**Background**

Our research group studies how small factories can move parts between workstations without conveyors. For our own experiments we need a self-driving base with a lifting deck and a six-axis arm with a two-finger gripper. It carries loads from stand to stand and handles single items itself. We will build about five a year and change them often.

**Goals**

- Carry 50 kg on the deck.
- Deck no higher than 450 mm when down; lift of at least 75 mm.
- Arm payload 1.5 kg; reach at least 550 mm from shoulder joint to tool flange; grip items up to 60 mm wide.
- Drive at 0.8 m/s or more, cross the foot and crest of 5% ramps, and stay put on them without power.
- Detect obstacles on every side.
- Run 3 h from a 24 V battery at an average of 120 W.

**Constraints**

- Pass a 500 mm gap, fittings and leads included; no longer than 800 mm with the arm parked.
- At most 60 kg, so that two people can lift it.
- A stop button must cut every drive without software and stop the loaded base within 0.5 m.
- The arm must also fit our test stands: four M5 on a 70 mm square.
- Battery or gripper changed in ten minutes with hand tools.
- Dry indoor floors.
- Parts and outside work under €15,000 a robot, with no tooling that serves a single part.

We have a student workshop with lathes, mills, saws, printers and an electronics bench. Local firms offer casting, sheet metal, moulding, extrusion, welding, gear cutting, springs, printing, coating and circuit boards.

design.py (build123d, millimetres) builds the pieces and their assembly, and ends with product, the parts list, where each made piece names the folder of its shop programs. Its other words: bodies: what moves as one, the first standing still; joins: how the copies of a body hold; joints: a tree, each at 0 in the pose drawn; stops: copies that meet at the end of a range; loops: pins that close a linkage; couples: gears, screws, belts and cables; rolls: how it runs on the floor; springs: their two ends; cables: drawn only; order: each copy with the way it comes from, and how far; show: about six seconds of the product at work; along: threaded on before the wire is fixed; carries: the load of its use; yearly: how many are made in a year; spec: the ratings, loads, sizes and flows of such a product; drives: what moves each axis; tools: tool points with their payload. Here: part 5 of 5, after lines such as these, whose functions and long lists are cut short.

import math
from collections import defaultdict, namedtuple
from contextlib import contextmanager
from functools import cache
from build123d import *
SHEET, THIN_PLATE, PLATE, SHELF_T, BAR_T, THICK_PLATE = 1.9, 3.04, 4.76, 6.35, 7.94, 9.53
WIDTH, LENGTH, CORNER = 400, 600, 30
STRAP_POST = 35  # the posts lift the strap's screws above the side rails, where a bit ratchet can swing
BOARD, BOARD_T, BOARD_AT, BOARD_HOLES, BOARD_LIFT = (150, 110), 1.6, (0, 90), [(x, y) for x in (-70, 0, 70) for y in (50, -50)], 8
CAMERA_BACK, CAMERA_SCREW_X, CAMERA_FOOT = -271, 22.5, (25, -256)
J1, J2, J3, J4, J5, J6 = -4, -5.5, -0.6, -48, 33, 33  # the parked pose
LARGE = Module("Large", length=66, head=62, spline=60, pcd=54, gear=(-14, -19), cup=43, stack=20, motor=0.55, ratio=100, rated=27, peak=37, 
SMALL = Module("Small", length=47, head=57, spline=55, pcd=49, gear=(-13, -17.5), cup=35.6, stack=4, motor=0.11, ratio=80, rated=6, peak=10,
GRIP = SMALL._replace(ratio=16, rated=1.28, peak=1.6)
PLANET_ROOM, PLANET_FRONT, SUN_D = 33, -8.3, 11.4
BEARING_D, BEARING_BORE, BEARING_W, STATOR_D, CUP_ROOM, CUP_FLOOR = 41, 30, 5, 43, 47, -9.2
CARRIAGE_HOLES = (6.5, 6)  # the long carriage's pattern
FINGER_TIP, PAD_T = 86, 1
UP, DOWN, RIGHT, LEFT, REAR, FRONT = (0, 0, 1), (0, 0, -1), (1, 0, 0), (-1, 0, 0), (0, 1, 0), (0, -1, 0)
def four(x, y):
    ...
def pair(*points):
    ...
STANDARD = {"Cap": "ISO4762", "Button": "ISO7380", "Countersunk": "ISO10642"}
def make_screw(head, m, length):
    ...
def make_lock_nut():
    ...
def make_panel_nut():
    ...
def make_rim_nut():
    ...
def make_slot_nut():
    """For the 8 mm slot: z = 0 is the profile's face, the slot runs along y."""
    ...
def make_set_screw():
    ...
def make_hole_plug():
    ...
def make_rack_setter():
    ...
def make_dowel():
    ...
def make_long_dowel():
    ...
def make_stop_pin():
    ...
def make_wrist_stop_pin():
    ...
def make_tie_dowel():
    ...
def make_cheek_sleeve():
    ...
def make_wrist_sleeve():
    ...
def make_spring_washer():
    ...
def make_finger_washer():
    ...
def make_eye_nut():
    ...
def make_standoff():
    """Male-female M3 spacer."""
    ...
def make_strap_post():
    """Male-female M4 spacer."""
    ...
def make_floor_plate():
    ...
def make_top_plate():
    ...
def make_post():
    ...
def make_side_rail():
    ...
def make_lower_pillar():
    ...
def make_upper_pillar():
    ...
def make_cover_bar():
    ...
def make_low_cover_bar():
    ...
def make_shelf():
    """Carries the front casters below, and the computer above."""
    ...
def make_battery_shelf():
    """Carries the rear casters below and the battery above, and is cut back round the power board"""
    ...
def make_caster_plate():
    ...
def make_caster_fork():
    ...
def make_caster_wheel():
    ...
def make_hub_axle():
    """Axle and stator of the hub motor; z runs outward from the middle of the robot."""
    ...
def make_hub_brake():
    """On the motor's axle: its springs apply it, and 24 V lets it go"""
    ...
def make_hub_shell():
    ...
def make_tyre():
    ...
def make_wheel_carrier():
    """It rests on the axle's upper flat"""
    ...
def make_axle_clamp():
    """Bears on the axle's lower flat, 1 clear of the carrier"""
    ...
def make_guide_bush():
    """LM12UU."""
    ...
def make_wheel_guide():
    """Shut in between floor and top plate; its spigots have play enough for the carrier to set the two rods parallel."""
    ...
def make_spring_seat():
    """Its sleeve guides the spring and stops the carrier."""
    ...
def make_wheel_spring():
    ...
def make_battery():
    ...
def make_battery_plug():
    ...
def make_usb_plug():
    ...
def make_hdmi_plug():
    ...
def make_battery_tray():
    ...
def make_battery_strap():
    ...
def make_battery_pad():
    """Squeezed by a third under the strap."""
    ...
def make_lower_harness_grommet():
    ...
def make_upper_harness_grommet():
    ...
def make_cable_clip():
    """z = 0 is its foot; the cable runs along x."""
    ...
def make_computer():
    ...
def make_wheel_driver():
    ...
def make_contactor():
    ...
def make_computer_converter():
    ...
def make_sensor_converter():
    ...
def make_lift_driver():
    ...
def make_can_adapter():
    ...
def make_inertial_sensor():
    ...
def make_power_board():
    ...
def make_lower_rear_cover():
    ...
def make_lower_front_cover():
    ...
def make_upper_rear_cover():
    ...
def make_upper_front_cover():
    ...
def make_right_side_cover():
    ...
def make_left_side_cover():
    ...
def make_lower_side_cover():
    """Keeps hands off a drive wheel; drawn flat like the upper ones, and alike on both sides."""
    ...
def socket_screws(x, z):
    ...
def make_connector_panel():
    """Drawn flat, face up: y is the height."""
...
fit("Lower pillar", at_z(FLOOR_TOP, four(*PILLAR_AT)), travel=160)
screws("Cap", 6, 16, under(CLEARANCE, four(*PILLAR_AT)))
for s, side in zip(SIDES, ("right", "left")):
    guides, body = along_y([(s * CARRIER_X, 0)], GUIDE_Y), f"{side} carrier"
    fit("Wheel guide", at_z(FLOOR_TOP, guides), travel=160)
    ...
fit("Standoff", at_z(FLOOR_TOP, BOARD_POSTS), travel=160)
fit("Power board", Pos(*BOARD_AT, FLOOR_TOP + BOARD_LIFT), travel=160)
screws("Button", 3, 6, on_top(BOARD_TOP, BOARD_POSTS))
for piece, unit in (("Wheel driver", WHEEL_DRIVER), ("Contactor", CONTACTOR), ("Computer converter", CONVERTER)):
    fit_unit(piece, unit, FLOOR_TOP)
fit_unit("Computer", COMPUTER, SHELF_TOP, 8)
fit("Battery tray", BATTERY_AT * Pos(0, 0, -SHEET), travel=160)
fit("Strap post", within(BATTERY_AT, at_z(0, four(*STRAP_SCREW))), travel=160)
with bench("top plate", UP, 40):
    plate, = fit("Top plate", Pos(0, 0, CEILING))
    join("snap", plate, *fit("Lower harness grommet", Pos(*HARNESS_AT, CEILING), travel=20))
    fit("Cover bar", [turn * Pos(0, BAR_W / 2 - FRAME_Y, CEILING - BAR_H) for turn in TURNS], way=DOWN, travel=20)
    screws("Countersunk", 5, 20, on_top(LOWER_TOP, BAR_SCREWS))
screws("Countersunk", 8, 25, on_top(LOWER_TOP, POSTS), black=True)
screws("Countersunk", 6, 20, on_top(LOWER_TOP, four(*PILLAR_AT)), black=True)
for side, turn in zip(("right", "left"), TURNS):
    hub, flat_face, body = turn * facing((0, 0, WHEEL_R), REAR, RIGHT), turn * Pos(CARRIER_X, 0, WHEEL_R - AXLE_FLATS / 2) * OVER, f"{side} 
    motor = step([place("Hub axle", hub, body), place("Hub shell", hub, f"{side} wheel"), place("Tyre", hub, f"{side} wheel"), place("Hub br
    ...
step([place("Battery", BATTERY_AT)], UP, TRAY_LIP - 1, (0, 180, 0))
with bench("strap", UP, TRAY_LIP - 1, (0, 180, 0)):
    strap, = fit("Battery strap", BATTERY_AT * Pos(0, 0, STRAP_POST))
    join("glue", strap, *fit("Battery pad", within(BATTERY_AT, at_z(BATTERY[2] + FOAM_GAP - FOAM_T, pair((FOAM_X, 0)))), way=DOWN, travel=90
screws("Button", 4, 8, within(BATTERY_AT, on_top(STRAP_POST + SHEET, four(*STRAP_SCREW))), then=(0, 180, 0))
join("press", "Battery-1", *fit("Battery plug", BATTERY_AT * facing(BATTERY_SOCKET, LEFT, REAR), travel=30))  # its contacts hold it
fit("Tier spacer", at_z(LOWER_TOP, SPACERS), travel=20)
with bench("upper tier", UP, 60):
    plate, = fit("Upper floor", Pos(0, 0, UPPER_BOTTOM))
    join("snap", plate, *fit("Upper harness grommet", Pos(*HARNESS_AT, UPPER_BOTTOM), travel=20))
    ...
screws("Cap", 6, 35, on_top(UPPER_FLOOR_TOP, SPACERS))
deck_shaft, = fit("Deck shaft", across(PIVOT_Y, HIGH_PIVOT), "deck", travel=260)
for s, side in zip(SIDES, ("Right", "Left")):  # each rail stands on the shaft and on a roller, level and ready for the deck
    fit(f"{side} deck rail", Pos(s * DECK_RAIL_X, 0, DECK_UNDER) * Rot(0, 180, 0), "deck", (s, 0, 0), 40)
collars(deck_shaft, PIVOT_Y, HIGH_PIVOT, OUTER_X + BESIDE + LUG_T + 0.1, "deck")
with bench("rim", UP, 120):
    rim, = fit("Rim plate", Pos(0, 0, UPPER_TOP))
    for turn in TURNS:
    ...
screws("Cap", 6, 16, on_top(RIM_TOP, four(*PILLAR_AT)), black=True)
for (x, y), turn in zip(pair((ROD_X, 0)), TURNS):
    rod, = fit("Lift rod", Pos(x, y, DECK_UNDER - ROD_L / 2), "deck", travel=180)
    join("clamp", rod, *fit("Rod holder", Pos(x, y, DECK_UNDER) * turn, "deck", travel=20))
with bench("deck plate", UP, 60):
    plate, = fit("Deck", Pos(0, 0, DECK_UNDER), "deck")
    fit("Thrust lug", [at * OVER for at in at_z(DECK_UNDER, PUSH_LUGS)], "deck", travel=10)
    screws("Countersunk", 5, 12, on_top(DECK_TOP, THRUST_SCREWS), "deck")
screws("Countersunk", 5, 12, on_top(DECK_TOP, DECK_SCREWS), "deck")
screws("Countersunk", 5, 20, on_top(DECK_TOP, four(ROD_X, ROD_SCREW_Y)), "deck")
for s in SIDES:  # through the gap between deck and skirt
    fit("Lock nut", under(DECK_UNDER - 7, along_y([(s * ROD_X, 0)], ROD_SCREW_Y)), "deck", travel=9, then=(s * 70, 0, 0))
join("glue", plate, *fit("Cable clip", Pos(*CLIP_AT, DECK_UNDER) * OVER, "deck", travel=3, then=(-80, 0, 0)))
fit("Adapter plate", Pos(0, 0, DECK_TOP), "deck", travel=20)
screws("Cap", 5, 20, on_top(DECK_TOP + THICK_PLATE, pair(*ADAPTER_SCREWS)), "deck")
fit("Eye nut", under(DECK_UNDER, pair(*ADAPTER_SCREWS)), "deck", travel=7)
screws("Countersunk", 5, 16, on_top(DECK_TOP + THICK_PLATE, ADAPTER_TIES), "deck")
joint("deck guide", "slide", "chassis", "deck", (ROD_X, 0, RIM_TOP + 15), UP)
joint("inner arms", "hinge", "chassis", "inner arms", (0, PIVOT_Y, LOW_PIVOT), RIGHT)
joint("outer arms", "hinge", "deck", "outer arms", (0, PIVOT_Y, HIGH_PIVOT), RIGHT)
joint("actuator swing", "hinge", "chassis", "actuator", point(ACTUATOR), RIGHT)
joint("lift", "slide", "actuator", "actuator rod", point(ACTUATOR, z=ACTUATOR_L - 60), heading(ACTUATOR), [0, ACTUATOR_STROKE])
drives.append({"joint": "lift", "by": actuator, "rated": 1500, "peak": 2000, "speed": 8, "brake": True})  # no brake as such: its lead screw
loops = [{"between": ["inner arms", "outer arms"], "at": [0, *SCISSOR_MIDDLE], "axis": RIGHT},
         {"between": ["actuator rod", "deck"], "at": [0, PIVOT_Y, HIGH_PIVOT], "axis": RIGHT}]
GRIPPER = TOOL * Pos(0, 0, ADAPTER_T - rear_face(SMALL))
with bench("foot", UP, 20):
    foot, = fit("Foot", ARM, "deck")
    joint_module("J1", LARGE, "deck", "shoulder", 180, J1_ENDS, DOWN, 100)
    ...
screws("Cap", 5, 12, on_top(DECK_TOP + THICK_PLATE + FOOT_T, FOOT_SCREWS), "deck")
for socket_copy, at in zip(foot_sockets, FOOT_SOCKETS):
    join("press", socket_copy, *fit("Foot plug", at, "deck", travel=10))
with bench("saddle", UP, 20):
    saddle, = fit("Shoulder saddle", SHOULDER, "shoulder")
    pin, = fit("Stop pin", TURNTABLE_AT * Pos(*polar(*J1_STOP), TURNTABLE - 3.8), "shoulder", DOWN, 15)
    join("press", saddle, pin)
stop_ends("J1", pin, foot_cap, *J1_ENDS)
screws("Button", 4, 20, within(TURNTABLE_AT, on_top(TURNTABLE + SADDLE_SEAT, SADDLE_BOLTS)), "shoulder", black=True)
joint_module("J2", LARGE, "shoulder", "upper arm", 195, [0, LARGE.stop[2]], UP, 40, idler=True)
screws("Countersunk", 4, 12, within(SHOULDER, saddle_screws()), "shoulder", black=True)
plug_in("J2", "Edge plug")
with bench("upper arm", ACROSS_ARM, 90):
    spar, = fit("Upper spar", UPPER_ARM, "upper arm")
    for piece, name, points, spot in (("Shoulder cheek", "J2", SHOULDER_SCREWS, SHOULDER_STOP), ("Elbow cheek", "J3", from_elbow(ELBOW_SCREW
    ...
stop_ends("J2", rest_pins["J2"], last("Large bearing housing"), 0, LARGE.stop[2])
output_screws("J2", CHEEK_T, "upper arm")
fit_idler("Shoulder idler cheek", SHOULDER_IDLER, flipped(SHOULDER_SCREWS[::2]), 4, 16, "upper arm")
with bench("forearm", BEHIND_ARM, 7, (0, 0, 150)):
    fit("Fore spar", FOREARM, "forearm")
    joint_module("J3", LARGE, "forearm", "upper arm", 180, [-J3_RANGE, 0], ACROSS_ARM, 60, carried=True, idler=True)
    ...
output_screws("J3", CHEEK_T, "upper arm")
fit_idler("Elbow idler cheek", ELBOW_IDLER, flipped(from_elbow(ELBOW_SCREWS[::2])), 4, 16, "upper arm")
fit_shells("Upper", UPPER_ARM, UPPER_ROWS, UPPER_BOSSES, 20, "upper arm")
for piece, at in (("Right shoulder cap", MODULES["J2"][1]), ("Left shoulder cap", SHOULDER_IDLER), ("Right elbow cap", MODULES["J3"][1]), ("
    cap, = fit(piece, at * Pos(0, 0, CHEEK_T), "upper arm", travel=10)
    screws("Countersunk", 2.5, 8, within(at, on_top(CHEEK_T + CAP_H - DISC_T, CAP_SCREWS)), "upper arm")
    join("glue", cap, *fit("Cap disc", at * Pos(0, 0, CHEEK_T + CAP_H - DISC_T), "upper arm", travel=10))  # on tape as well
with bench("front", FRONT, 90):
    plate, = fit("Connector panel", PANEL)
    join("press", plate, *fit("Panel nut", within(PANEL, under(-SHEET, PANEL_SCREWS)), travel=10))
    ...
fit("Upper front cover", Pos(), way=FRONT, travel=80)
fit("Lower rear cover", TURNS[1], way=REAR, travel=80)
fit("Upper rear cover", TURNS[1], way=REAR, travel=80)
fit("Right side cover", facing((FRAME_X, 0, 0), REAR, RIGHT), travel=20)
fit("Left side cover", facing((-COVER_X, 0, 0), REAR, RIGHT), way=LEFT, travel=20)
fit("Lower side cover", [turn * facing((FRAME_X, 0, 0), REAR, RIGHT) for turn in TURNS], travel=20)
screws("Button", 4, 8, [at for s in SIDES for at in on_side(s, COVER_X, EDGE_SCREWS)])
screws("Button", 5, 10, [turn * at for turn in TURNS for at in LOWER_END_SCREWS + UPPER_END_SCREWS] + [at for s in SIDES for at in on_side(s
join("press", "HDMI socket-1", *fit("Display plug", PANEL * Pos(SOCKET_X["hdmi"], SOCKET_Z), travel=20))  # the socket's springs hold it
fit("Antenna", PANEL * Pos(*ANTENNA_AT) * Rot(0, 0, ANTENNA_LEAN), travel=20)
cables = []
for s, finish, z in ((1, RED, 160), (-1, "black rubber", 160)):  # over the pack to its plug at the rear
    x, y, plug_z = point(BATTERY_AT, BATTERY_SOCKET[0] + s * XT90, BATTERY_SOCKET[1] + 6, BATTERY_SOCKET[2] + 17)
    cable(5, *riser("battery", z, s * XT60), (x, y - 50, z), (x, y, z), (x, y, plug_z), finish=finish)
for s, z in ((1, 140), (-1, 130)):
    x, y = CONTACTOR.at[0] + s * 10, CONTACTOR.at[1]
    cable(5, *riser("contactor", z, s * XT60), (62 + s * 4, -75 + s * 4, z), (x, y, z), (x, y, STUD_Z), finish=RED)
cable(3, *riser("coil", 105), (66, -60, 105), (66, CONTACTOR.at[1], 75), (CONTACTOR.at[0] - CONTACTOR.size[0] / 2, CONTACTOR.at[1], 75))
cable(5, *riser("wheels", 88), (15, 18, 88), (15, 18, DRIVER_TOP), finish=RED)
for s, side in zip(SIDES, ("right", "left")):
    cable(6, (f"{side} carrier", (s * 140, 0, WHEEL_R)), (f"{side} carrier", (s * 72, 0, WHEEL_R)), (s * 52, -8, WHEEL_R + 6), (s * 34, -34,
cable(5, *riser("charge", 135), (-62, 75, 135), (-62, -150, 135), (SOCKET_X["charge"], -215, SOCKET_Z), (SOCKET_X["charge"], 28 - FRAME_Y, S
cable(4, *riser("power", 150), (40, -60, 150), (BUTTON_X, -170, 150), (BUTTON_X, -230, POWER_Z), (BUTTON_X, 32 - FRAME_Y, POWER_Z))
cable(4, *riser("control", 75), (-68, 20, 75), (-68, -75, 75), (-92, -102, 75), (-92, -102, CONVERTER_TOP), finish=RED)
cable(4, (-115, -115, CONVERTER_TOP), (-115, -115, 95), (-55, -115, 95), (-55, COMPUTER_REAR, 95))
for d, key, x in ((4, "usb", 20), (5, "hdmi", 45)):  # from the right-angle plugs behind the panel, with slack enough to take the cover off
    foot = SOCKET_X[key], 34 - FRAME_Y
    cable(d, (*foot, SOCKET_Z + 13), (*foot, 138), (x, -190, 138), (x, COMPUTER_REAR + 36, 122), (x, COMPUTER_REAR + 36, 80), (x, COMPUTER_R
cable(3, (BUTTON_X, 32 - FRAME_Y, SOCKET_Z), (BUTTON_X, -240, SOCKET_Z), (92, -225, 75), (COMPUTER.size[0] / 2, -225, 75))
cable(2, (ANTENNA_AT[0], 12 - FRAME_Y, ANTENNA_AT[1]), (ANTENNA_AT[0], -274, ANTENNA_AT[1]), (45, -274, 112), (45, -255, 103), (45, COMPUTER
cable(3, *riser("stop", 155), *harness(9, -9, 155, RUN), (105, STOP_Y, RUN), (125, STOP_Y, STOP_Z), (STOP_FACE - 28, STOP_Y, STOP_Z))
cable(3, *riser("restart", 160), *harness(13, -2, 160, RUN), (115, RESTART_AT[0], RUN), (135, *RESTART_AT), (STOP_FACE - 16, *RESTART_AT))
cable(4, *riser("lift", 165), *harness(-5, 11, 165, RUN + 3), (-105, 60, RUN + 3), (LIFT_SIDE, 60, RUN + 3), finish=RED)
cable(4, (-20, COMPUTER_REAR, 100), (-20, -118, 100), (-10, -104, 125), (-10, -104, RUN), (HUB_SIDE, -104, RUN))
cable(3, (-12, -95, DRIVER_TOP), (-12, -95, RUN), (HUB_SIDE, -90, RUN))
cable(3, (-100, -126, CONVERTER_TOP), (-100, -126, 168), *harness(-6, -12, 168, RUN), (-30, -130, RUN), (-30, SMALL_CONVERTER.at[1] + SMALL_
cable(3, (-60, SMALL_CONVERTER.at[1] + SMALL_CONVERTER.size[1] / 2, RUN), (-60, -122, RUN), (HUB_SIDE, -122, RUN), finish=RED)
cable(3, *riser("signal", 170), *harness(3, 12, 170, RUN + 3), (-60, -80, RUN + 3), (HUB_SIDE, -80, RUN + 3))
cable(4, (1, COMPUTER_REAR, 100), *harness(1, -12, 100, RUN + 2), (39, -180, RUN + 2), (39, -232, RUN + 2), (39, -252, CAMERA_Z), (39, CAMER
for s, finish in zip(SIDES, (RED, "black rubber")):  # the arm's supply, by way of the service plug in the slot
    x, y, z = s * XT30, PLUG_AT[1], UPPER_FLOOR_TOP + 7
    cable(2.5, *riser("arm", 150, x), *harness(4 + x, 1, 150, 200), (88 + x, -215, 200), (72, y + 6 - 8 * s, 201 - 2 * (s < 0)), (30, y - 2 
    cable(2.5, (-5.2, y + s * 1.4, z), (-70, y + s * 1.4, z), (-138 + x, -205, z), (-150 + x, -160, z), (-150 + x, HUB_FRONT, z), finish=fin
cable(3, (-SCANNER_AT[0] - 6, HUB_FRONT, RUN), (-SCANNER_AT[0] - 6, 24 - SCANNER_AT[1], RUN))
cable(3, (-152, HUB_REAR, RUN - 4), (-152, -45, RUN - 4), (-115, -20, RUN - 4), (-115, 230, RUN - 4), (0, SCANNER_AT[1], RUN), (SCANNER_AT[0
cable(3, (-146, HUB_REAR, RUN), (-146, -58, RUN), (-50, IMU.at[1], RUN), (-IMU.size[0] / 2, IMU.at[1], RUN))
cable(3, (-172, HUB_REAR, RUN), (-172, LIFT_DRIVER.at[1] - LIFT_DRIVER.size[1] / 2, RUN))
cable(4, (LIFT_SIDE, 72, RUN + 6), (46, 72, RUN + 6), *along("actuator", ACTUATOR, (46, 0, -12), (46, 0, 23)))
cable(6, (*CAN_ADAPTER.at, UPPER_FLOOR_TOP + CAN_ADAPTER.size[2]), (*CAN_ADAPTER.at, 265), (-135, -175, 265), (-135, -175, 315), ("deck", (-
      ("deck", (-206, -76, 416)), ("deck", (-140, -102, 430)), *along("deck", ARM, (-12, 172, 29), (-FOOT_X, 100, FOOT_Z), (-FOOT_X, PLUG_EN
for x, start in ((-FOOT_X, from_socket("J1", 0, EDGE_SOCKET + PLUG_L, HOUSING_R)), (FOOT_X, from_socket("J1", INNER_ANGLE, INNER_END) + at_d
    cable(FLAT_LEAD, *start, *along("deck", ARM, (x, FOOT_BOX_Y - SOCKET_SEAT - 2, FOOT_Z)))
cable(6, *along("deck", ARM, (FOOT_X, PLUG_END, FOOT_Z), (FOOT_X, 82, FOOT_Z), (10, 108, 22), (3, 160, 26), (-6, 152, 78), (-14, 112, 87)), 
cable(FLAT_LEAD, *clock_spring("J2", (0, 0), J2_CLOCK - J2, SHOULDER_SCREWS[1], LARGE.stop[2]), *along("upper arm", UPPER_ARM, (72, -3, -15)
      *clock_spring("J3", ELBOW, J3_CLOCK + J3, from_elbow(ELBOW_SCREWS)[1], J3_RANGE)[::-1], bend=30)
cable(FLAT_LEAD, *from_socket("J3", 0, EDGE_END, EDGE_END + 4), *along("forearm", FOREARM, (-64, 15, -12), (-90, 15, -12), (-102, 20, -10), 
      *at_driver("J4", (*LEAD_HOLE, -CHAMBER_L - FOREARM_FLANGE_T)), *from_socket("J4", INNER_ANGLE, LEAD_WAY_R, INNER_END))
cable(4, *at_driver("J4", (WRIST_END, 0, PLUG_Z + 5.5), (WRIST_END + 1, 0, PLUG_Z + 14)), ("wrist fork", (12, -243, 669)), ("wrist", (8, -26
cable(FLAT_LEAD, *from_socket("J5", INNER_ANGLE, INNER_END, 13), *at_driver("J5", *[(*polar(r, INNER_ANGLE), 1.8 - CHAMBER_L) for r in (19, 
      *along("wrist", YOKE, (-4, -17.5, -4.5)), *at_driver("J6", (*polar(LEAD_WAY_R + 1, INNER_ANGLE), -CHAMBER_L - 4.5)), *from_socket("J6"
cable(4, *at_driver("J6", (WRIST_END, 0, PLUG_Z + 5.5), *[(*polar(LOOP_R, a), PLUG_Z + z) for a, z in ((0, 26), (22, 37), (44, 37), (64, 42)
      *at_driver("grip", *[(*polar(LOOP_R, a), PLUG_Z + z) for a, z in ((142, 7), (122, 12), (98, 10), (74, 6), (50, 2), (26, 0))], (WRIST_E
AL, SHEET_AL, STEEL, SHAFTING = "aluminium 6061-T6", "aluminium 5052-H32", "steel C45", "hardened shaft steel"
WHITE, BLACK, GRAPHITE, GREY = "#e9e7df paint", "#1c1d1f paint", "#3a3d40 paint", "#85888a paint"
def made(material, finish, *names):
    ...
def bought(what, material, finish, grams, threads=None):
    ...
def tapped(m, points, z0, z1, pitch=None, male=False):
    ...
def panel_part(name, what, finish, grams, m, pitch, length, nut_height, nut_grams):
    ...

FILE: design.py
def module_parts(size, number, grams):
    gear = f"strain wave reducer, flat cup set size {number} with output hub, {size.ratio}:1, {size.rated} N m average, {size.peak} N m peak"
    motor = f"frameless motor 43 x {size.stack}, 24 V {size.motor} N m"
    return {f"{size.name} circular spline": bought(gear, STEEL, "steel", grams[0]),
            f"{size.name} flexspline": bought(gear, STEEL, "steel", grams[1], tapped(4, OUTPUT_SCREWS, HUB_FACE_Z, CUP_FLOOR)),
            f"{size.name} wave generator": bought(gear, STEEL, "steel", grams[2]),
            f"{size.name} stator": bought(motor, "copper", "copper", grams[3]), f"{size.name} rotor": bought(motor, STEEL, "nickel", grams[4])}


HUB_MOTOR, CASTER = "hub motor 6.5 inch 24 V 200 W with encoder, 8 N m spring-applied brake and solid tyre", "swivel caster 40 mm, 50 kg"
LINEAR_ACTUATOR, GUIDEWAY = "linear actuator 24 V 3 A 1500 N, 50 stroke, self-locking, with limit switches", "miniature linear guide size 7, 145 long, with long carriages (8 N m pitch moment)"
PLANETARY = f"two-stage planetary reducer set, module 0.3, with output hub, {GRIP.ratio}:1, 2 N m rated, 4 N m peak, back-drivable"
SLEWING = "crossed-roller bearing 50 x 61 x 5, greased"
D_THREADS = tapped(3, socket_screws(0, 0), -SHEET, -SHEET - 3)
pieces = {
    **made(AL, WHITE, "Floor plate"),
    **made(AL, BLACK, "Top plate", "Upper floor"),
    **made(AL, "#1c1d1f anodised", "Tier spacer", "Actuator lug", "Thrust lug", "Foot", "Foot cap", "Foot flange", "Shoulder saddle", "Fork base", "Wrist yoke", "Rail plate"),
    **made(AL, "#6e7272 paint", "Deck"),
    **made(AL, "aluminium", "Adapter plate", "Shelf", "Battery shelf", "Lower pillar", "Upper pillar", "Cover bar", "Low cover bar", "Cover block", "Wheel carrier", "Axle clamp", "Spring seat",
           "Lug", "Roller track", "Right deck rail", "Left deck rail", "Tie bar", "Large bearing spacer", "Small bearing spacer", "Output flange", "Turntable hub", "Turntable flange",
           "Upper spar", "Fore spar", "Wrist cheek", "Wrist idler cheek"),

    **made(AL, "#54585c anodised", "Inner scissor arm", "Outer scissor arm", "Large bearing housing", "Small bearing housing", "Large motor housing", "Small motor housing",
           "Driver housing", "Idler cover", "Gripper adapter", "Gripper base"),
    **made(AL, "#85888a anodised", "Shoulder cheek", "Shoulder idler cheek", "Elbow cheek", "Elbow idler cheek", "Forearm flange"),
    **made("aluminium 6063-T6", "aluminium", "Post", "Side rail", "End angle", "Side angle"),
    **made(SHEET_AL, WHITE, "Lower front cover", "Lower rear cover", "Upper front cover", "Upper rear cover", "Right side cover", "Left side cover", "Lower side cover"),
    **made(SHEET_AL, BLACK, "Connector panel", "Rim plate", "Skirt half", "Stop bracket", "Camera bracket", "Battery tray", "Battery strap"),
    **made(SHAFTING, "steel", "Deck shaft", "Floor shaft", "Centre shaft", "Roller shaft", "Actuator pin", "Lift rod", "Wheel guide"),
    **made("aluminium 7075-T6", "aluminium", "Large rotor shaft", "Small rotor shaft"),
    **made(STEEL, "blackened steel", "Pinion", "Rack"),
    **made("spring steel", "blackened steel", "Wheel spring"),
    **made("acetal (POM)", "white plastic", "Roller", "Roller spacer"),
    **made("PA12", GREY, "Right upper shell", "Left upper shell", "Right fore shell", "Left fore shell", "Wrist cover"),
    **made("PA12", GRAPHITE, "Right shoulder cap", "Left shoulder cap", "Right elbow cap", "Left elbow cap"),
    **made("PA12", BLACK, "Foot box", "Finger"),
    **made("PA12", "white plastic", "Cable drum"),
    **made("ABS", "#55595c plastic", "Cap disc", "Upper panel", "Fore panel"),
    **made("rubber NBR", "black rubber", "Finger pad", "Cable grip"),
    **made("foam", "black foam", "Battery pad"),
    **made("FR4", "green plastic", "Power board"),
    **module_parts(LARGE, 17, (50, 44, 48, 145, 46)), **module_parts(SMALL, 14, (45, 38, 30, 42, 10)),
    "Gripper ring gear": bought(PLANETARY, STEEL, "steel", 54), "Gripper sun gear": bought(PLANETARY, STEEL, "steel", 2),
    "Gripper planet carrier": bought(PLANETARY, STEEL, "steel", 46, tapped(4, OUTPUT_SCREWS, HUB_FACE_Z, PLANET_FRONT)),
    "Output seal": {"bought": "ORING 33.5x1", "material": "rubber FKM"}, "Turntable seal": {"bought": "ORING 53.5x1", "material": "rubber FKM"},
    "Wave washer": {**bought("wave washer for a 13 mm bearing seat, 10 x 12.8 x 0.15, 1.6 free, 45 N at 0.8", "spring steel", "blackened steel", 0.06), "flexible": True},
    "Slewing bearing outer": bought(SLEWING, STEEL, "steel", 18), "Slewing bearing inner": bought(SLEWING, STEEL, "steel", 15),
    "Output bearing outer": bought("crossed-roller bearing CRBT305, 30 x 41 x 5, greased", STEEL, "steel", 12),
    "Output bearing inner": bought("crossed-roller bearing CRBT305, 30 x 41 x 5, greased", STEEL, "steel", 9),
    "Rotor bearing inner": {"bought": "BEARING 686"}, "Rotor bearing outer": {"bought": "BEARING 686"},
    "Idler bearing inner": {"bought": "BEARING 6802"}, "Idler bearing outer": {"bought": "BEARING 6802"},
    "Eye nut": bought("eye nut M5", "stainless steel 304", "stainless steel", 6, tapped(5, [(0, 0)], 0, 6)),
    "Spring washer": {"bought": "ISO7089 M12"}, "Finger washer": {"bought": "ISO7089 M2"}, "Rack setter": {"bought": "ISO4026 M3x10"}, "Hole plug": {"bought": "ISO4026 M4x4"},
    "Stop pin": {"bought": "ISO2338 4x10"}, "Wrist stop pin": {"bought": "ISO2338 4x8"}, "Tie dowel": {"bought": "ISO2338 6x16"},
    "Cheek sleeve": bought("hollow dowel 6 x 4.3 x 6", STEEL, "steel", 0.7), "Wrist sleeve": bought("hollow dowel 5 x 3.3 x 6", STEEL, "steel", 0.6),
    "Lock nut": {"bought": "ISO7040 M5"}, "Panel nut": {"bought": "CLINCH M3"}, "Rim nut": {"bought": "CLINCH M4"},
    "Set screw": {"bought": "ISO4026 M4x6"}, "Encoder magnet": {"bought": "MAGNET 4x1"}, "Dowel": {"bought": "ISO2338 3x8"}, "Long dowel": {"bought": "ISO2338 3x16"},
    "Joint driver": bought("round servo driver 24 V 10 A with CAN, two XT30(2+2) sockets, a motor socket and a multi-turn magnetic encoder on a rechargeable backup cell", "FR4", "green plastic", 12),
    "Finger rail": bought(GUIDEWAY, "stainless steel 420", "stainless steel", 32),
    "Finger carriage": bought(GUIDEWAY, "stainless steel 420", "stainless steel", 14, tapped(2, four(*CARRIAGE_HOLES), 8, 5.5)),
    "Foot socket": bought("keyed four-way snap-in panel socket 12 mm, 10 A, with flat lead", "PA6", "black plastic", 3),
    "Foot plug": bought("keyed four-way push-pull plug 12 mm, 10 A", "PA6", "black plastic", 4),
    "Inner plug": bought("XT30(2+2) plug 15 A on flat cable", "PA6", "black plastic", 1.6),
    "Edge plug": bought("XT30(2+2) plug 15 A with moulded boot", "PA6", "black plastic", 3),
    "Wrist plug": bought("XT30(2+2) plug 15 A, moulded at a right angle", "PA6", "black plastic", 3),
    "Motor plug": bought("three-pole plug 15 A, 2 mm pins at 3.5 pitch", "PA6", "#e0a820 plastic", 0.8),
    "Battery plug": bought("XT90 plug 60 A, right-angle", "PA6", "#e0a820 plastic", 16),
    "USB plug": bought("USB 3 type A plug, right-angle", "PA6", "black plastic", 6), "HDMI plug": bought("HDMI type A plug, right-angle", "PA6", "black plastic", 7),
    "Foot grommet": bought("slit grommet sleeve 14 x 17", "rubber", "black rubber", 0.3), "Flange grommet": bought("slit oval grommet sleeve 19 x 6.4", "rubber", "black rubber", 0.3),
    "Lower harness grommet": bought("grommet for a 36 mm hole in 10 mm plate", "rubber", "black rubber", 4),
    "Upper harness grommet": bought("grommet for a 36 mm hole in 5 mm plate", "rubber", "black rubber", 3),
    "Cable clip": bought("self-adhesive stand-off clip for a 6 mm cable", "PA6", "black plastic", 1.6),
    "Hub axle": bought(HUB_MOTOR, STEEL, "steel", 1300), "Hub brake": bought(HUB_MOTOR, STEEL, "steel", 420),
    "Hub shell": bought(HUB_MOTOR, "aluminium A380", "#2b2e31 paint", 1150), "Tyre": bought(HUB_MOTOR, "rubber", "black rubber", 450),
    "Caster plate": bought(CASTER, "steel DC01", "zinc steel", 40), "Caster fork": bought(CASTER, "steel DC01", "zinc steel", 45), "Caster wheel": bought(CASTER, "TPU", "dark grey plastic", 28),
    "Guide bush": bought("linear ball bearing LM12UU", STEEL, "steel", 42),
    "Pivot bush": bought("flanged wrapped bronze bush 12 x 14 x 7", "phosphor bronze", "bronze", 3.5),
    "Shaft collar": bought("slit clamp collar 12 mm with its screw", "steel C45", "blackened steel", 40),
    "Linear bearing": bought("flanged linear ball bearing LMF12UU", STEEL, "steel", 76),
    "Rod holder": bought("flanged shaft clamp SHF12", AL, "aluminium", 20),
    "Actuator body": bought(LINEAR_ACTUATOR, AL, GRAPHITE, 950), "Actuator rod": bought(LINEAR_ACTUATOR, "stainless steel 304", "stainless steel", 220),
    "Slot nut": bought("T-slot nut M5 for slot 8", "mild steel S235", "zinc steel", 7, tapped(5, [(0, 0)], -0.7, -6.8)),
    "Standoff": bought("hex spacer M3 x 8, male-female", "brass C360", "brass", 2, tapped(3, [(0, 0)], 0, -4, male=True) + tapped(3, [(0, 0)], BOARD_LIFT, 2)),
    "Strap post": bought("hex spacer M4 x 35, male-female", "mild steel S235", "blackened steel", 11, tapped(4, [(0, 0)], 0, -8, male=True) + tapped(4, [(0, 0)], STRAP_POST, STRAP_POST - 10)),
    "Battery": bought("LiFePO4 battery pack 25.6 V 20 Ah with 60 A protection board, thermistor and XT90 socket", "ABS", "black plastic", 4800),
    "Computer": bought("fanless computer 19 V 45 W with Wi-Fi", AL, BLACK, 950),
    "Wheel driver": bought("twin hub servo driver 24 V 2 x 15 A, with two brake outputs, CAN", AL, BLACK, 430),
    "Contactor": bought("DC contactor 24 V coil, 80 A", "PA6-GF30", "black plastic", 150),
    "Computer converter": bought("DC-DC converter 24 V to 19 V 5 A", AL, "aluminium", 110),
    "Sensor converter": bought("DC-DC converter 24 V to 5 V 3 A", AL, "aluminium", 45),
    "Lift driver": bought("H-bridge motor driver 24 V 10 A, CAN", AL, "#2f5f9f paint", 70),
    "CAN adapter": bought("USB to CAN adapter with four-port hub and a 24 V stop input, 5 V", "ABS", "black plastic", 35),  # adapter, hub and the arm cable's 24 V branch are drawn as one box
    "Inertial sensor": bought("inertial sensor, USB 5 V", AL, "#b03028 paint", 30),
    "Scanner": bought("360 degree laser scanner 5 V 2 W", "PC", "black plastic", 110),
    "Depth camera": bought("stereo depth camera 90 x 25 x 25, USB 5 V", AL, BLACK, 72, tapped(3, pair((CAMERA_SCREW_X, 0)), 0, 4)),
    "Service plug": bought("XT30 panel plug 15 A", "PA6", "#e0a820 plastic", 4),
    "Charge socket": bought("D-size XLR charge socket 16 A", "PA6", "black plastic", 14, D_THREADS),
    "USB socket": bought("D-size USB 3 feed-through", "zinc", "nickel", 28, D_THREADS),
    "HDMI socket": bought("D-size HDMI feed-through", "zinc", BLACK, 28, D_THREADS),
    "Display plug": bought("HDMI dummy plug", AL, GRAPHITE, 5),
    **panel_part("Power button", "latching metal push button 25 mm, 24 V 10 A", "stainless steel", 38, 25, 1, 20, 3, 4.5),
    **panel_part("Start button", "momentary metal push button 22 mm, 24 V 5 A", "stainless steel", 28, 22, 1, 20, 3, 4),
    **panel_part("Stop button", "emergency stop button 16 mm, normally closed, 24 V 3 A", "#d8322c plastic", 18, 16, 1, 14, 4, 3.5),
    **panel_part("Restart button", "momentary push button 7 mm, 24 V 1 A", "nickel", 5, 7, 0.75, 10, 2, 0.8),
    "Antenna jack": bought("RP-SMA bulkhead jack", "brass C360", "brass", 4, tapped(6.35, [(0, 0)], 9, -SHEET, 0.706, True)),
    "Antenna nut": bought("SMA nut 1/4-36", "brass C360", "brass", 0.4, tapped(6.35, [(0, 0)], 0, 2, 0.706)),
    "Antenna": bought("hinged Wi-Fi rod antenna, RP-SMA", "ABS", "black plastic", 22, tapped(6.35, [(0, 0)], 3, 9.5, 0.706)),
    **{name: {"bought": f"{STANDARD[head]} M{m}x{length}", "finish": "blackened steel" if name.startswith("Black") else "stainless steel"} for name, (head, m, length) in screw_sizes.items()},
}

if __name__ == "__main__":
    assembly = Compound(children=[
        *[at * make_floor_plate() for at in places["Floor plate"]],  # Floor plate
        *[at * make_post() for at in places["Post"]],  # Post
        *[at * make_screw("Button", 8, 20) for at in places["Button screw M8x20"]],  # Button screw M8x20
        *[at * make_cover_bar() for at in places["Cover bar"]],  # Cover bar
        *[at * make_screw("Button", 5, 14) for at in places["Button screw M5x14"]],  # Button screw M5x14
        *[at * make_slot_nut() for at in places["Slot nut"]],  # Slot nut
        *[at * make_shelf() for at in places["Shelf"]],  # Shelf
        *[at * make_side_rail() for at in places["Side rail"]],  # Side rail
        *[at * make_caster_plate() for at in places["Caster plate"]],  # Caster plate
        *[at * make_caster_fork() for at in places["Caster fork"]],  # Caster fork
        *[at * make_caster_wheel() for at in places["Caster wheel"]],  # Caster wheel
        *[at * make_screw("Button", 4, 8) for at in places["Button screw M4x8"]],  # Button screw M4x8
        *[at * make_battery_shelf() for at in places["Battery shelf"]],  # Battery shelf
        *[at * make_lower_pillar() for at in places["Lower pillar"]],  # Lower pillar
        *[at * make_screw("Cap", 6, 16) for at in places["Cap screw M6x16"]],  # Cap screw M6x16
        *[at * make_wheel_guide() for at in places["Wheel guide"]],  # Wheel guide
        *[at * make_wheel_carrier() for at in places["Wheel carrier"]],  # Wheel carrier
        *[at * make_guide_bush() for at in places["Guide bush"]],  # Guide bush
        *[at * make_spring_washer() for at in places["Spring washer"]],  # Spring washer
        *[at * make_wheel_spring() for at in places["Wheel spring"]],  # Wheel spring
        *[at * make_spring_seat() for at in places["Spring seat"]],  # Spring seat
        *[at * make_standoff() for at in places["Standoff"]],  # Standoff
        *[at * make_power_board() for at in places["Power board"]],  # Power board
        *[at * make_screw("Button", 3, 6) for at in places["Button screw M3x6"]],  # Button screw M3x6
        *[at * make_wheel_driver() for at in places["Wheel driver"]],  # Wheel driver
        *[at * make_screw("Button", 4, 6) for at in places["Button screw M4x6"]],  # Button screw M4x6
        *[at * make_contactor() for at in places["Contactor"]],  # Contactor
        *[at * make_computer_converter() for at in places["Computer converter"]],  # Computer converter
        *[at * make_computer() for at in places["Computer"]],  # Computer
        *[at * make_battery_tray() for at in places["Battery tray"]],  # Battery tray
        *[at * make_strap_post() for at in places["Strap post"]],  # Strap post
        *[at * make_top_plate() for at in places["Top plate"]],  # Top plate
        *[at * make_lower_harness_grommet() for at in places["Lower harness grommet"]],  # Lower harness grommet
        *[at * make_screw("Countersunk", 5, 20) for at in places["Countersunk screw M5x20"]],  # Countersunk screw M5x20
        *[at * make_screw("Countersunk", 8, 25) for at in places["Black countersunk screw M8x25"]],  # Black countersunk screw M8x25
        *[at * make_screw("Countersunk", 6, 20) for at in places["Black countersunk screw M6x20"]],  # Black countersunk screw M6x20
        *[at * make_hub_axle() for at in places["Hub axle"]],  # Hub axle
        *[at * make_hub_shell() for at in places["Hub shell"]],  # Hub shell
        *[at * make_tyre() for at in places["Tyre"]],  # Tyre
        *[at * make_hub_brake() for at in places["Hub brake"]],  # Hub brake
        *[at * make_axle_clamp() for at in places["Axle clamp"]],  # Axle clamp
        *[at * make_screw("Cap", 5, 20) for at in places["Cap screw M5x20"]],  # Cap screw M5x20
        *[at * make_battery() for at in places["Battery"]],  # Battery
        *[at * make_battery_strap() for at in places["Battery strap"]],  # Battery strap
        *[at * make_battery_pad() for at in places["Battery pad"]],  # Battery pad
        *[at * make_battery_plug() for at in places["Battery plug"]],  # Battery plug
        *[at * make_tier_spacer() for at in places["Tier spacer"]],  # Tier spacer
        *[at * make_upper_floor() for at in places["Upper floor"]],  # Upper floor
        *[at * make_upper_harness_grommet() for at in places["Upper harness grommet"]],  # Upper harness grommet
        *[at * make_upper_pillar() for at in places["Upper pillar"]],  # Upper pillar
        *[at * make_screw("Button", 6, 16) for at in places["Black button screw M6x16"]],  # Black button screw M6x16
        *[at * make_low_cover_bar() for at in places["Low cover bar"]],  # Low cover bar
        *[at * make_cover_block() for at in places["Cover block"]],  # Cover block
        *[at * make_screw("Countersunk", 4, 12) for at in places["Countersunk screw M4x12"]],  # Countersunk screw M4x12
        *[at * make_lug() for at in places["Lug"]],  # Lug
        *[at * make_actuator_lug() for at in places["Actuator lug"]],  # Actuator lug
        *[at * make_scanner() for at in places["Scanner"]],  # Scanner
        *[at * make_screw("Button", 3, 8) for at in places["Button screw M3x8"]],  # Button screw M3x8
        *[at * make_service_plug() for at in places["Service plug"]],  # Service plug
        *[at * make_camera_bracket() for at in places["Camera bracket"]],  # Camera bracket
        *[at * make_depth_camera() for at in places["Depth camera"]],  # Depth camera
        *[at * make_screw("Button", 3, 5) for at in places["Button screw M3x5"]],  # Button screw M3x5
        *[at * make_stop_bracket() for at in places["Stop bracket"]],  # Stop bracket
        *[at * make_stop_button() for at in places["Stop button"]],  # Stop button
        *[at * make_stop_button_nut() for at in places["Stop button nut"]],  # Stop button nut
        *[at * make_restart_button() for at in places["Restart button"]],  # Restart button
        *[at * make_restart_button_nut() for at in places["Restart button nut"]],  # Restart button nut
        *[at * make_lift_driver() for at in places["Lift driver"]],  # Lift driver
        *[at * make_can_adapter() for at in places["CAN adapter"]],  # CAN adapter
        *[at * make_inertial_sensor() for at in places["Inertial sensor"]],  # Inertial sensor
        *[at * make_sensor_converter() for at in places["Sensor converter"]],  # Sensor converter
        *[at * make_actuator_body() for at in places["Actuator body"]],  # Actuator body
        *[at * make_actuator_rod() for at in places["Actuator rod"]],  # Actuator rod
        *[at * make_actuator_pin() for at in places["Actuator pin"]],  # Actuator pin
        *[at * make_shaft_collar() for at in places["Shaft collar"]],  # Shaft collar
        *[at * make_tie_bar() for at in places["Tie bar"]],  # Tie bar
        *[at * make_tie_dowel() for at in places["Tie dowel"]],  # Tie dowel
        *[at * make_inner_scissor_arm() for at in places["Inner scissor arm"]],  # Inner scissor arm
        *[at * make_pivot_bush() for at in places["Pivot bush"]],  # Pivot bush
        *[at * make_centre_shaft() for at in places["Centre shaft"]],  # Centre shaft
        *[at * make_outer_scissor_arm() for at in places["Outer scissor arm"]],  # Outer scissor arm
        *[at * make_roller_shaft() for at in places["Roller shaft"]],  # Roller shaft
        *[at * make_set_screw() for at in places["Set screw"]],  # Set screw
        *[at * make_roller_spacer() for at in places["Roller spacer"]],  # Roller spacer
        *[at * make_roller() for at in places["Roller"]],  # Roller
        *[at * make_floor_shaft() for at in places["Floor shaft"]],  # Floor shaft
        *[at * make_roller_track() for at in places["Roller track"]],  # Roller track
        *[at * make_screw("Button", 5, 12) for at in places["Button screw M5x12"]],  # Button screw M5x12
        *[at * make_screw("Cap", 6, 35) for at in places["Cap screw M6x35"]],  # Cap screw M6x35
        *[at * make_deck_shaft() for at in places["Deck shaft"]],  # Deck shaft
        *[at * make_right_deck_rail() for at in places["Right deck rail"]],  # Right deck rail
        *[at * make_left_deck_rail() for at in places["Left deck rail"]],  # Left deck rail
        *[at * make_rim_plate() for at in places["Rim plate"]],  # Rim plate
        *[at * make_skirt_half() for at in places["Skirt half"]],  # Skirt half
        *[at * make_rim_nut() for at in places["Rim nut"]],  # Rim nut
        *[at * make_end_angle() for at in places["End angle"]],  # End angle
        *[at * make_side_angle() for at in places["Side angle"]],  # Side angle
        *[at * make_linear_bearing() for at in places["Linear bearing"]],  # Linear bearing
        *[at * make_screw("Cap", 4, 12) for at in places["Cap screw M4x12"]],  # Cap screw M4x12
        *[at * make_screw("Cap", 6, 16) for at in places["Black cap screw M6x16"]],  # Black cap screw M6x16
        *[at * make_lift_rod() for at in places["Lift rod"]],  # Lift rod
        *[at * make_rod_holder() for at in places["Rod holder"]],  # Rod holder
        *[at * make_deck() for at in places["Deck"]],  # Deck
        *[at * make_thrust_lug() for at in places["Thrust lug"]],  # Thrust lug
        *[at * make_screw("Countersunk", 5, 12) for at in places["Countersunk screw M5x12"]],  # Countersunk screw M5x12
        *[at * make_lock_nut() for at in places["Lock nut"]],  # Lock nut
        *[at * make_cable_clip() for at in places["Cable clip"]],  # Cable clip
        *[at * make_adapter_plate() for at in places["Adapter plate"]],  # Adapter plate
        *[at * make_eye_nut() for at in places["Eye nut"]],  # Eye nut
        *[at * make_screw("Countersunk", 5, 16) for at in places["Countersunk screw M5x16"]],  # Countersunk screw M5x16
        *[at * make_foot() for at in places["Foot"]],  # Foot
        *[at * make_large_motor_housing() for at in places["Large motor housing"]],  # Large motor housing
        *[at * make_large_stator() for at in places["Large stator"]],  # Large stator
        *[at * make_motor_plug() for at in places["Motor plug"]],  # Motor plug
        *[at * make_large_rotor_shaft() for at in places["Large rotor shaft"]],  # Large rotor shaft
        *[at * make_large_rotor() for at in places["Large rotor"]],  # Large rotor
        *[at * make_rotor_bearing_inner() for at in places["Rotor bearing inner"]],  # Rotor bearing inner
        *[at * make_rotor_bearing_outer() for at in places["Rotor bearing outer"]],  # Rotor bearing outer
        *[at * make_encoder_magnet() for at in places["Encoder magnet"]],  # Encoder magnet
        *[at * make_driver_housing() for at in places["Driver housing"]],  # Driver housing
        *[at * make_wave_washer() for at in places["Wave washer"]],  # Wave washer
        *[at * make_joint_driver() for at in places["Joint driver"]],  # Joint driver
        *[at * make_screw("Cap", 2, 6) for at in places["Cap screw M2x6"]],  # Cap screw M2x6
        *[at * make_inner_plug() for at in places["Inner plug"]],  # Inner plug
        *[at * make_large_circular_spline() for at in places["Large circular spline"]],  # Large circular spline
        *[at * make_large_flexspline() for at in places["Large flexspline"]],  # Large flexspline
        *[at * make_large_wave_generator() for at in places["Large wave generator"]],  # Large wave generator
        *[at * make_dowel() for at in places["Dowel"]],  # Dowel
        *[at * make_screw("Cap", 3, 16) for at in places["Cap screw M3x16"]],  # Cap screw M3x16
        *[at * make_screw("Cap", 3, 16) for at in places["Black cap screw M3x16"]],  # Black cap screw M3x16
        *[at * make_turntable_hub() for at in places["Turntable hub"]],  # Turntable hub
        *[at * make_screw("Countersunk", 4, 12) for at in places["Black countersunk screw M4x12"]],  # Black countersunk screw M4x12
        *[at * make_long_dowel() for at in places["Long dowel"]],  # Long dowel
        *[at * make_slewing_bearing_outer() for at in places["Slewing bearing outer"]],  # Slewing bearing outer
        *[at * make_slewing_bearing_inner() for at in places["Slewing bearing inner"]],  # Slewing bearing inner
        *[at * make_turntable_flange() for at in places["Turntable flange"]],  # Turntable flange
        *[at * make_turntable_seal() for at in places["Turntable seal"]],  # Turntable seal
        *[at * make_foot_cap() for at in places["Foot cap"]],  # Foot cap
        *[at * make_screw("Countersunk", 2.5, 12) for at in places["Black countersunk screw M2.5x12"]],  # Black countersunk screw M2.5x12
        *[at * make_foot_grommet() for at in places["Foot grommet"]],  # Foot grommet
        *[at * make_foot_box() for at in places["Foot box"]],  # Foot box
        *[at * make_foot_socket() for at in places["Foot socket"]],  # Foot socket
        *[at * make_screw("Button", 3, 14) for at in places["Black button screw M3x14"]],  # Black button screw M3x14
        *[at * make_foot_flange() for at in places["Foot flange"]],  # Foot flange
        *[at * make_screw("Countersunk", 3, 10) for at in places["Countersunk screw M3x10"]],  # Countersunk screw M3x10
        *[at * make_screw("Cap", 5, 12) for at in places["Cap screw M5x12"]],  # Cap screw M5x12
        *[at * make_foot_plug() for at in places["Foot plug"]],  # Foot plug
        *[at * make_shoulder_saddle() for at in places["Shoulder saddle"]],  # Shoulder saddle
        *[at * make_stop_pin() for at in places["Stop pin"]],  # Stop pin
        *[at * make_screw("Button", 4, 20) for at in places["Black button screw M4x20"]],  # Black button screw M4x20
        *[at * make_large_bearing_spacer() for at in places["Large bearing spacer"]],  # Large bearing spacer
        *[at * make_output_bearing_outer() for at in places["Output bearing outer"]],  # Output bearing outer
        *[at * make_output_bearing_inner() for at in places["Output bearing inner"]],  # Output bearing inner
        *[at * make_large_bearing_housing() for at in places["Large bearing housing"]],  # Large bearing housing
        *[at * make_output_flange() for at in places["Output flange"]],  # Output flange
        *[at * make_output_seal() for at in places["Output seal"]],  # Output seal
        *[at * make_idler_cover() for at in places["Idler cover"]],  # Idler cover
        *[at * make_screw("Countersunk", 3, 20) for at in places["Countersunk screw M3x20"]],  # Countersunk screw M3x20
        *[at * make_cable_drum() for at in places["Cable drum"]],  # Cable drum
        *[at * make_idler_bearing_inner() for at in places["Idler bearing inner"]],  # Idler bearing inner
        *[at * make_idler_bearing_outer() for at in places["Idler bearing outer"]],  # Idler bearing outer
        *[at * make_edge_plug() for at in places["Edge plug"]],  # Edge plug
        *[at * make_upper_spar() for at in places["Upper spar"]],  # Upper spar
        *[at * make_cheek_sleeve() for at in places["Cheek sleeve"]],  # Cheek sleeve
        *[at * make_cable_grip() for at in places["Cable grip"]],  # Cable grip
        *[at * make_shoulder_cheek() for at in places["Shoulder cheek"]],  # Shoulder cheek
        *[at * make_screw("Countersunk", 4, 16) for at in places["Black countersunk screw M4x16"]],  # Black countersunk screw M4x16
        *[at * make_elbow_cheek() for at in places["Elbow cheek"]],  # Elbow cheek
        *[at * make_shoulder_idler_cheek() for at in places["Shoulder idler cheek"]],  # Shoulder idler cheek
        *[at * make_screw("Countersunk", 4, 16) for at in places["Countersunk screw M4x16"]],  # Countersunk screw M4x16
        *[at * make_fore_spar() for at in places["Fore spar"]],  # Fore spar
        *[at * make_screw("Countersunk", 4, 10) for at in places["Countersunk screw M4x10"]],  # Countersunk screw M4x10
        *[at * make_forearm_flange() for at in places["Forearm flange"]],  # Forearm flange
        *[at * make_flange_grommet() for at in places["Flange grommet"]],  # Flange grommet
        *[at * make_small_motor_housing() for at in places["Small motor housing"]],  # Small motor housing
        *[at * make_small_stator() for at in places["Small stator"]],  # Small stator
        *[at * make_small_rotor_shaft() for at in places["Small rotor shaft"]],  # Small rotor shaft
        *[at * make_small_rotor() for at in places["Small rotor"]],  # Small rotor
        *[at * make_small_circular_spline() for at in places["Small circular spline"]],  # Small circular spline
        *[at * make_small_flexspline() for at in places["Small flexspline"]],  # Small flexspline

        *[at * make_small_wave_generator() for at in places["Small wave generator"]],  # Small wave generator
        *[at * make_small_bearing_spacer() for at in places["Small bearing spacer"]],  # Small bearing spacer
        *[at * make_small_bearing_housing() for at in places["Small bearing housing"]],  # Small bearing housing
        *[at * make_hole_plug() for at in places["Hole plug"]],  # Hole plug
        *[at * make_screw("Cap", 3, 45) for at in places["Cap screw M3x45"]],  # Cap screw M3x45
        *[at * make_wrist_plug() for at in places["Wrist plug"]],  # Wrist plug
        *[at * make_right_fore_shell() for at in places["Right fore shell"]],  # Right fore shell
        *[at * make_screw("Countersunk", 3, 16) for at in places["Countersunk screw M3x16"]],  # Countersunk screw M3x16
        *[at * make_fore_panel() for at in places["Fore panel"]],  # Fore panel
        *[at * make_left_fore_shell() for at in places["Left fore shell"]],  # Left fore shell
        *[at * make_fork_base() for at in places["Fork base"]],  # Fork base
        *[at * make_wrist_stop_pin() for at in places["Wrist stop pin"]],  # Wrist stop pin
        *[at * make_wrist_sleeve() for at in places["Wrist sleeve"]],  # Wrist sleeve
        *[at * make_wrist_cheek() for at in places["Wrist cheek"]],  # Wrist cheek
        *[at * make_wrist_yoke() for at in places["Wrist yoke"]],  # Wrist yoke
        *[at * make_screw("Cap", 3, 40) for at in places["Cap screw M3x40"]],  # Cap screw M3x40
        *[at * make_screw("Button", 4, 16) for at in places["Button screw M4x16"]],  # Button screw M4x16
        *[at * make_gripper_adapter() for at in places["Gripper adapter"]],  # Gripper adapter
        *[at * make_gripper_base() for at in places["Gripper base"]],  # Gripper base
        *[at * make_gripper_ring_gear() for at in places["Gripper ring gear"]],  # Gripper ring gear
        *[at * make_gripper_planet_carrier() for at in places["Gripper planet carrier"]],  # Gripper planet carrier
        *[at * make_gripper_sun_gear() for at in places["Gripper sun gear"]],  # Gripper sun gear
        *[at * make_pinion() for at in places["Pinion"]],  # Pinion
        *[at * make_screw("Button", 4, 12) for at in places["Button screw M4x12"]],  # Button screw M4x12
        *[at * make_rack() for at in places["Rack"]],  # Rack
        *[at * make_rail_plate() for at in places["Rail plate"]],  # Rail plate
        *[at * make_screw("Cap", 3, 45) for at in places["Black cap screw M3x45"]],  # Black cap screw M3x45
        *[at * make_rack_setter() for at in places["Rack setter"]],  # Rack setter
        *[at * make_finger_rail() for at in places["Finger rail"]],  # Finger rail
        *[at * make_finger_carriage() for at in places["Finger carriage"]],  # Finger carriage
        *[at * make_screw("Cap", 2, 6) for at in places["Black cap screw M2x6"]],  # Black cap screw M2x6
        *[at * make_finger() for at in places["Finger"]],  # Finger
        *[at * make_finger_pad() for at in places["Finger pad"]],  # Finger pad
        *[at * make_finger_washer() for at in places["Finger washer"]],  # Finger washer
        *[at * make_screw("Cap", 2, 8) for at in places["Cap screw M2x8"]],  # Cap screw M2x8
        *[at * make_screw("Cap", 2.5, 25) for at in places["Black cap screw M2.5x25"]],  # Black cap screw M2.5x25
        *[at * make_screw("Countersunk", 2.5, 10) for at in places["Countersunk screw M2.5x10"]],  # Countersunk screw M2.5x10
        *[at * make_wrist_idler_cheek() for at in places["Wrist idler cheek"]],  # Wrist idler cheek
        *[at * make_wrist_cover() for at in places["Wrist cover"]],  # Wrist cover
        *[at * make_elbow_idler_cheek() for at in places["Elbow idler cheek"]],  # Elbow idler cheek
        *[at * make_right_upper_shell() for at in places["Right upper shell"]],  # Right upper shell
        *[at * make_upper_panel() for at in places["Upper panel"]],  # Upper panel
        *[at * make_left_upper_shell() for at in places["Left upper shell"]],  # Left upper shell
        *[at * make_right_shoulder_cap() for at in places["Right shoulder cap"]],  # Right shoulder cap
        *[at * make_screw("Countersunk", 2.5, 8) for at in places["Countersunk screw M2.5x8"]],  # Countersunk screw M2.5x8
        *[at * make_cap_disc() for at in places["Cap disc"]],  # Cap disc
        *[at * make_left_shoulder_cap() for at in places["Left shoulder cap"]],  # Left shoulder cap
        *[at * make_right_elbow_cap() for at in places["Right elbow cap"]],  # Right elbow cap
        *[at * make_left_elbow_cap() for at in places["Left elbow cap"]],  # Left elbow cap
        *[at * make_connector_panel() for at in places["Connector panel"]],  # Connector panel
        *[at * make_panel_nut() for at in places["Panel nut"]],  # Panel nut
        *[at * make_charge_socket() for at in places["Charge socket"]],  # Charge socket
        *[at * make_usb_socket() for at in places["USB socket"]],  # USB socket
        *[at * make_usb_plug() for at in places["USB plug"]],  # USB plug
        *[at * make_hdmi_socket() for at in places["HDMI socket"]],  # HDMI socket
        *[at * make_hdmi_plug() for at in places["HDMI plug"]],  # HDMI plug
        *[at * make_power_button() for at in places["Power button"]],  # Power button
        *[at * make_power_button_nut() for at in places["Power button nut"]],  # Power button nut
        *[at * make_start_button() for at in places["Start button"]],  # Start button
        *[at * make_start_button_nut() for at in places["Start button nut"]],  # Start button nut
        *[at * make_antenna_jack() for at in places["Antenna jack"]],  # Antenna jack
        *[at * make_antenna_nut() for at in places["Antenna nut"]],  # Antenna nut
        *[at * make_lower_front_cover() for at in places["Lower front cover"]],  # Lower front cover
        *[at * make_upper_front_cover() for at in places["Upper front cover"]],  # Upper front cover
        *[at * make_lower_rear_cover() for at in places["Lower rear cover"]],  # Lower rear cover
        *[at * make_upper_rear_cover() for at in places["Upper rear cover"]],  # Upper rear cover
        *[at * make_right_side_cover() for at in places["Right side cover"]],  # Right side cover
        *[at * make_left_side_cover() for at in places["Left side cover"]],  # Left side cover
        *[at * make_lower_side_cover() for at in places["Lower side cover"]],  # Lower side cover
        *[at * make_screw("Button", 5, 10) for at in places["Button screw M5x10"]],  # Button screw M5x10
        *[at * make_display_plug() for at in places["Display plug"]],  # Display plug
        *[at * make_antenna() for at in places["Antenna"]],  # Antenna
    ])

product = {
    "name": "Logistics robot with lifting deck and six-axis arm",
    "yearly": 5,
    "pieces": pieces,
    "bodies": dict(bodies),
    "joins": joins,
    "joints": joints,
    "stops": stops,
    "loops": loops,
    "couples": couples,
    "springs": springs,
    "drives": drives,
    "tools": [{"on": "Rail plate-1", "at": point(GRIPPER, z=FINGER_TIP - 15), "payload_kg": 1.5}],
    "rolls": {"along": FRONT, "wheels": rolling},
    "carries": [{"on": ["Deck-1"], "newtons": 500}],
    "cables": cables,
    "order": order,
    "show": [{"move": {"roll": 350}, "seconds": 1.2},
             {"move": {"J2": 105, "J3": -80, "J4": -J4, "J5": 10, "J6": -J6, "grip": 120}, "seconds": 1.4},
             {"move": {"J2": 135, "J3": -70, "J5": -10}, "seconds": 0.7},
             {"move": {"grip": 45}, "seconds": 0.4},
             {"move": {"J2": 85, "J3": -60, "J5": 30, "lift": 50}, "seconds": 1},
             {"move": {"J1": 150, "J6": 50}, "seconds": 1.3},
             {"move": {"grip": 120}, "seconds": 0.4},
             {"move": {"J1": 0, "J6": 0, "lift": 0, "roll": 0}, "seconds": 1.3},
             {"move": {"J2": 0, "J3": 0, "J4": 0, "J5": 0, "grip": 0}, "seconds": 1.1}],
    "spec": {"size": [WIDTH, None, None], "grams": 54300, "volts": 24, "watts": 120, "run_hours": 3},
}
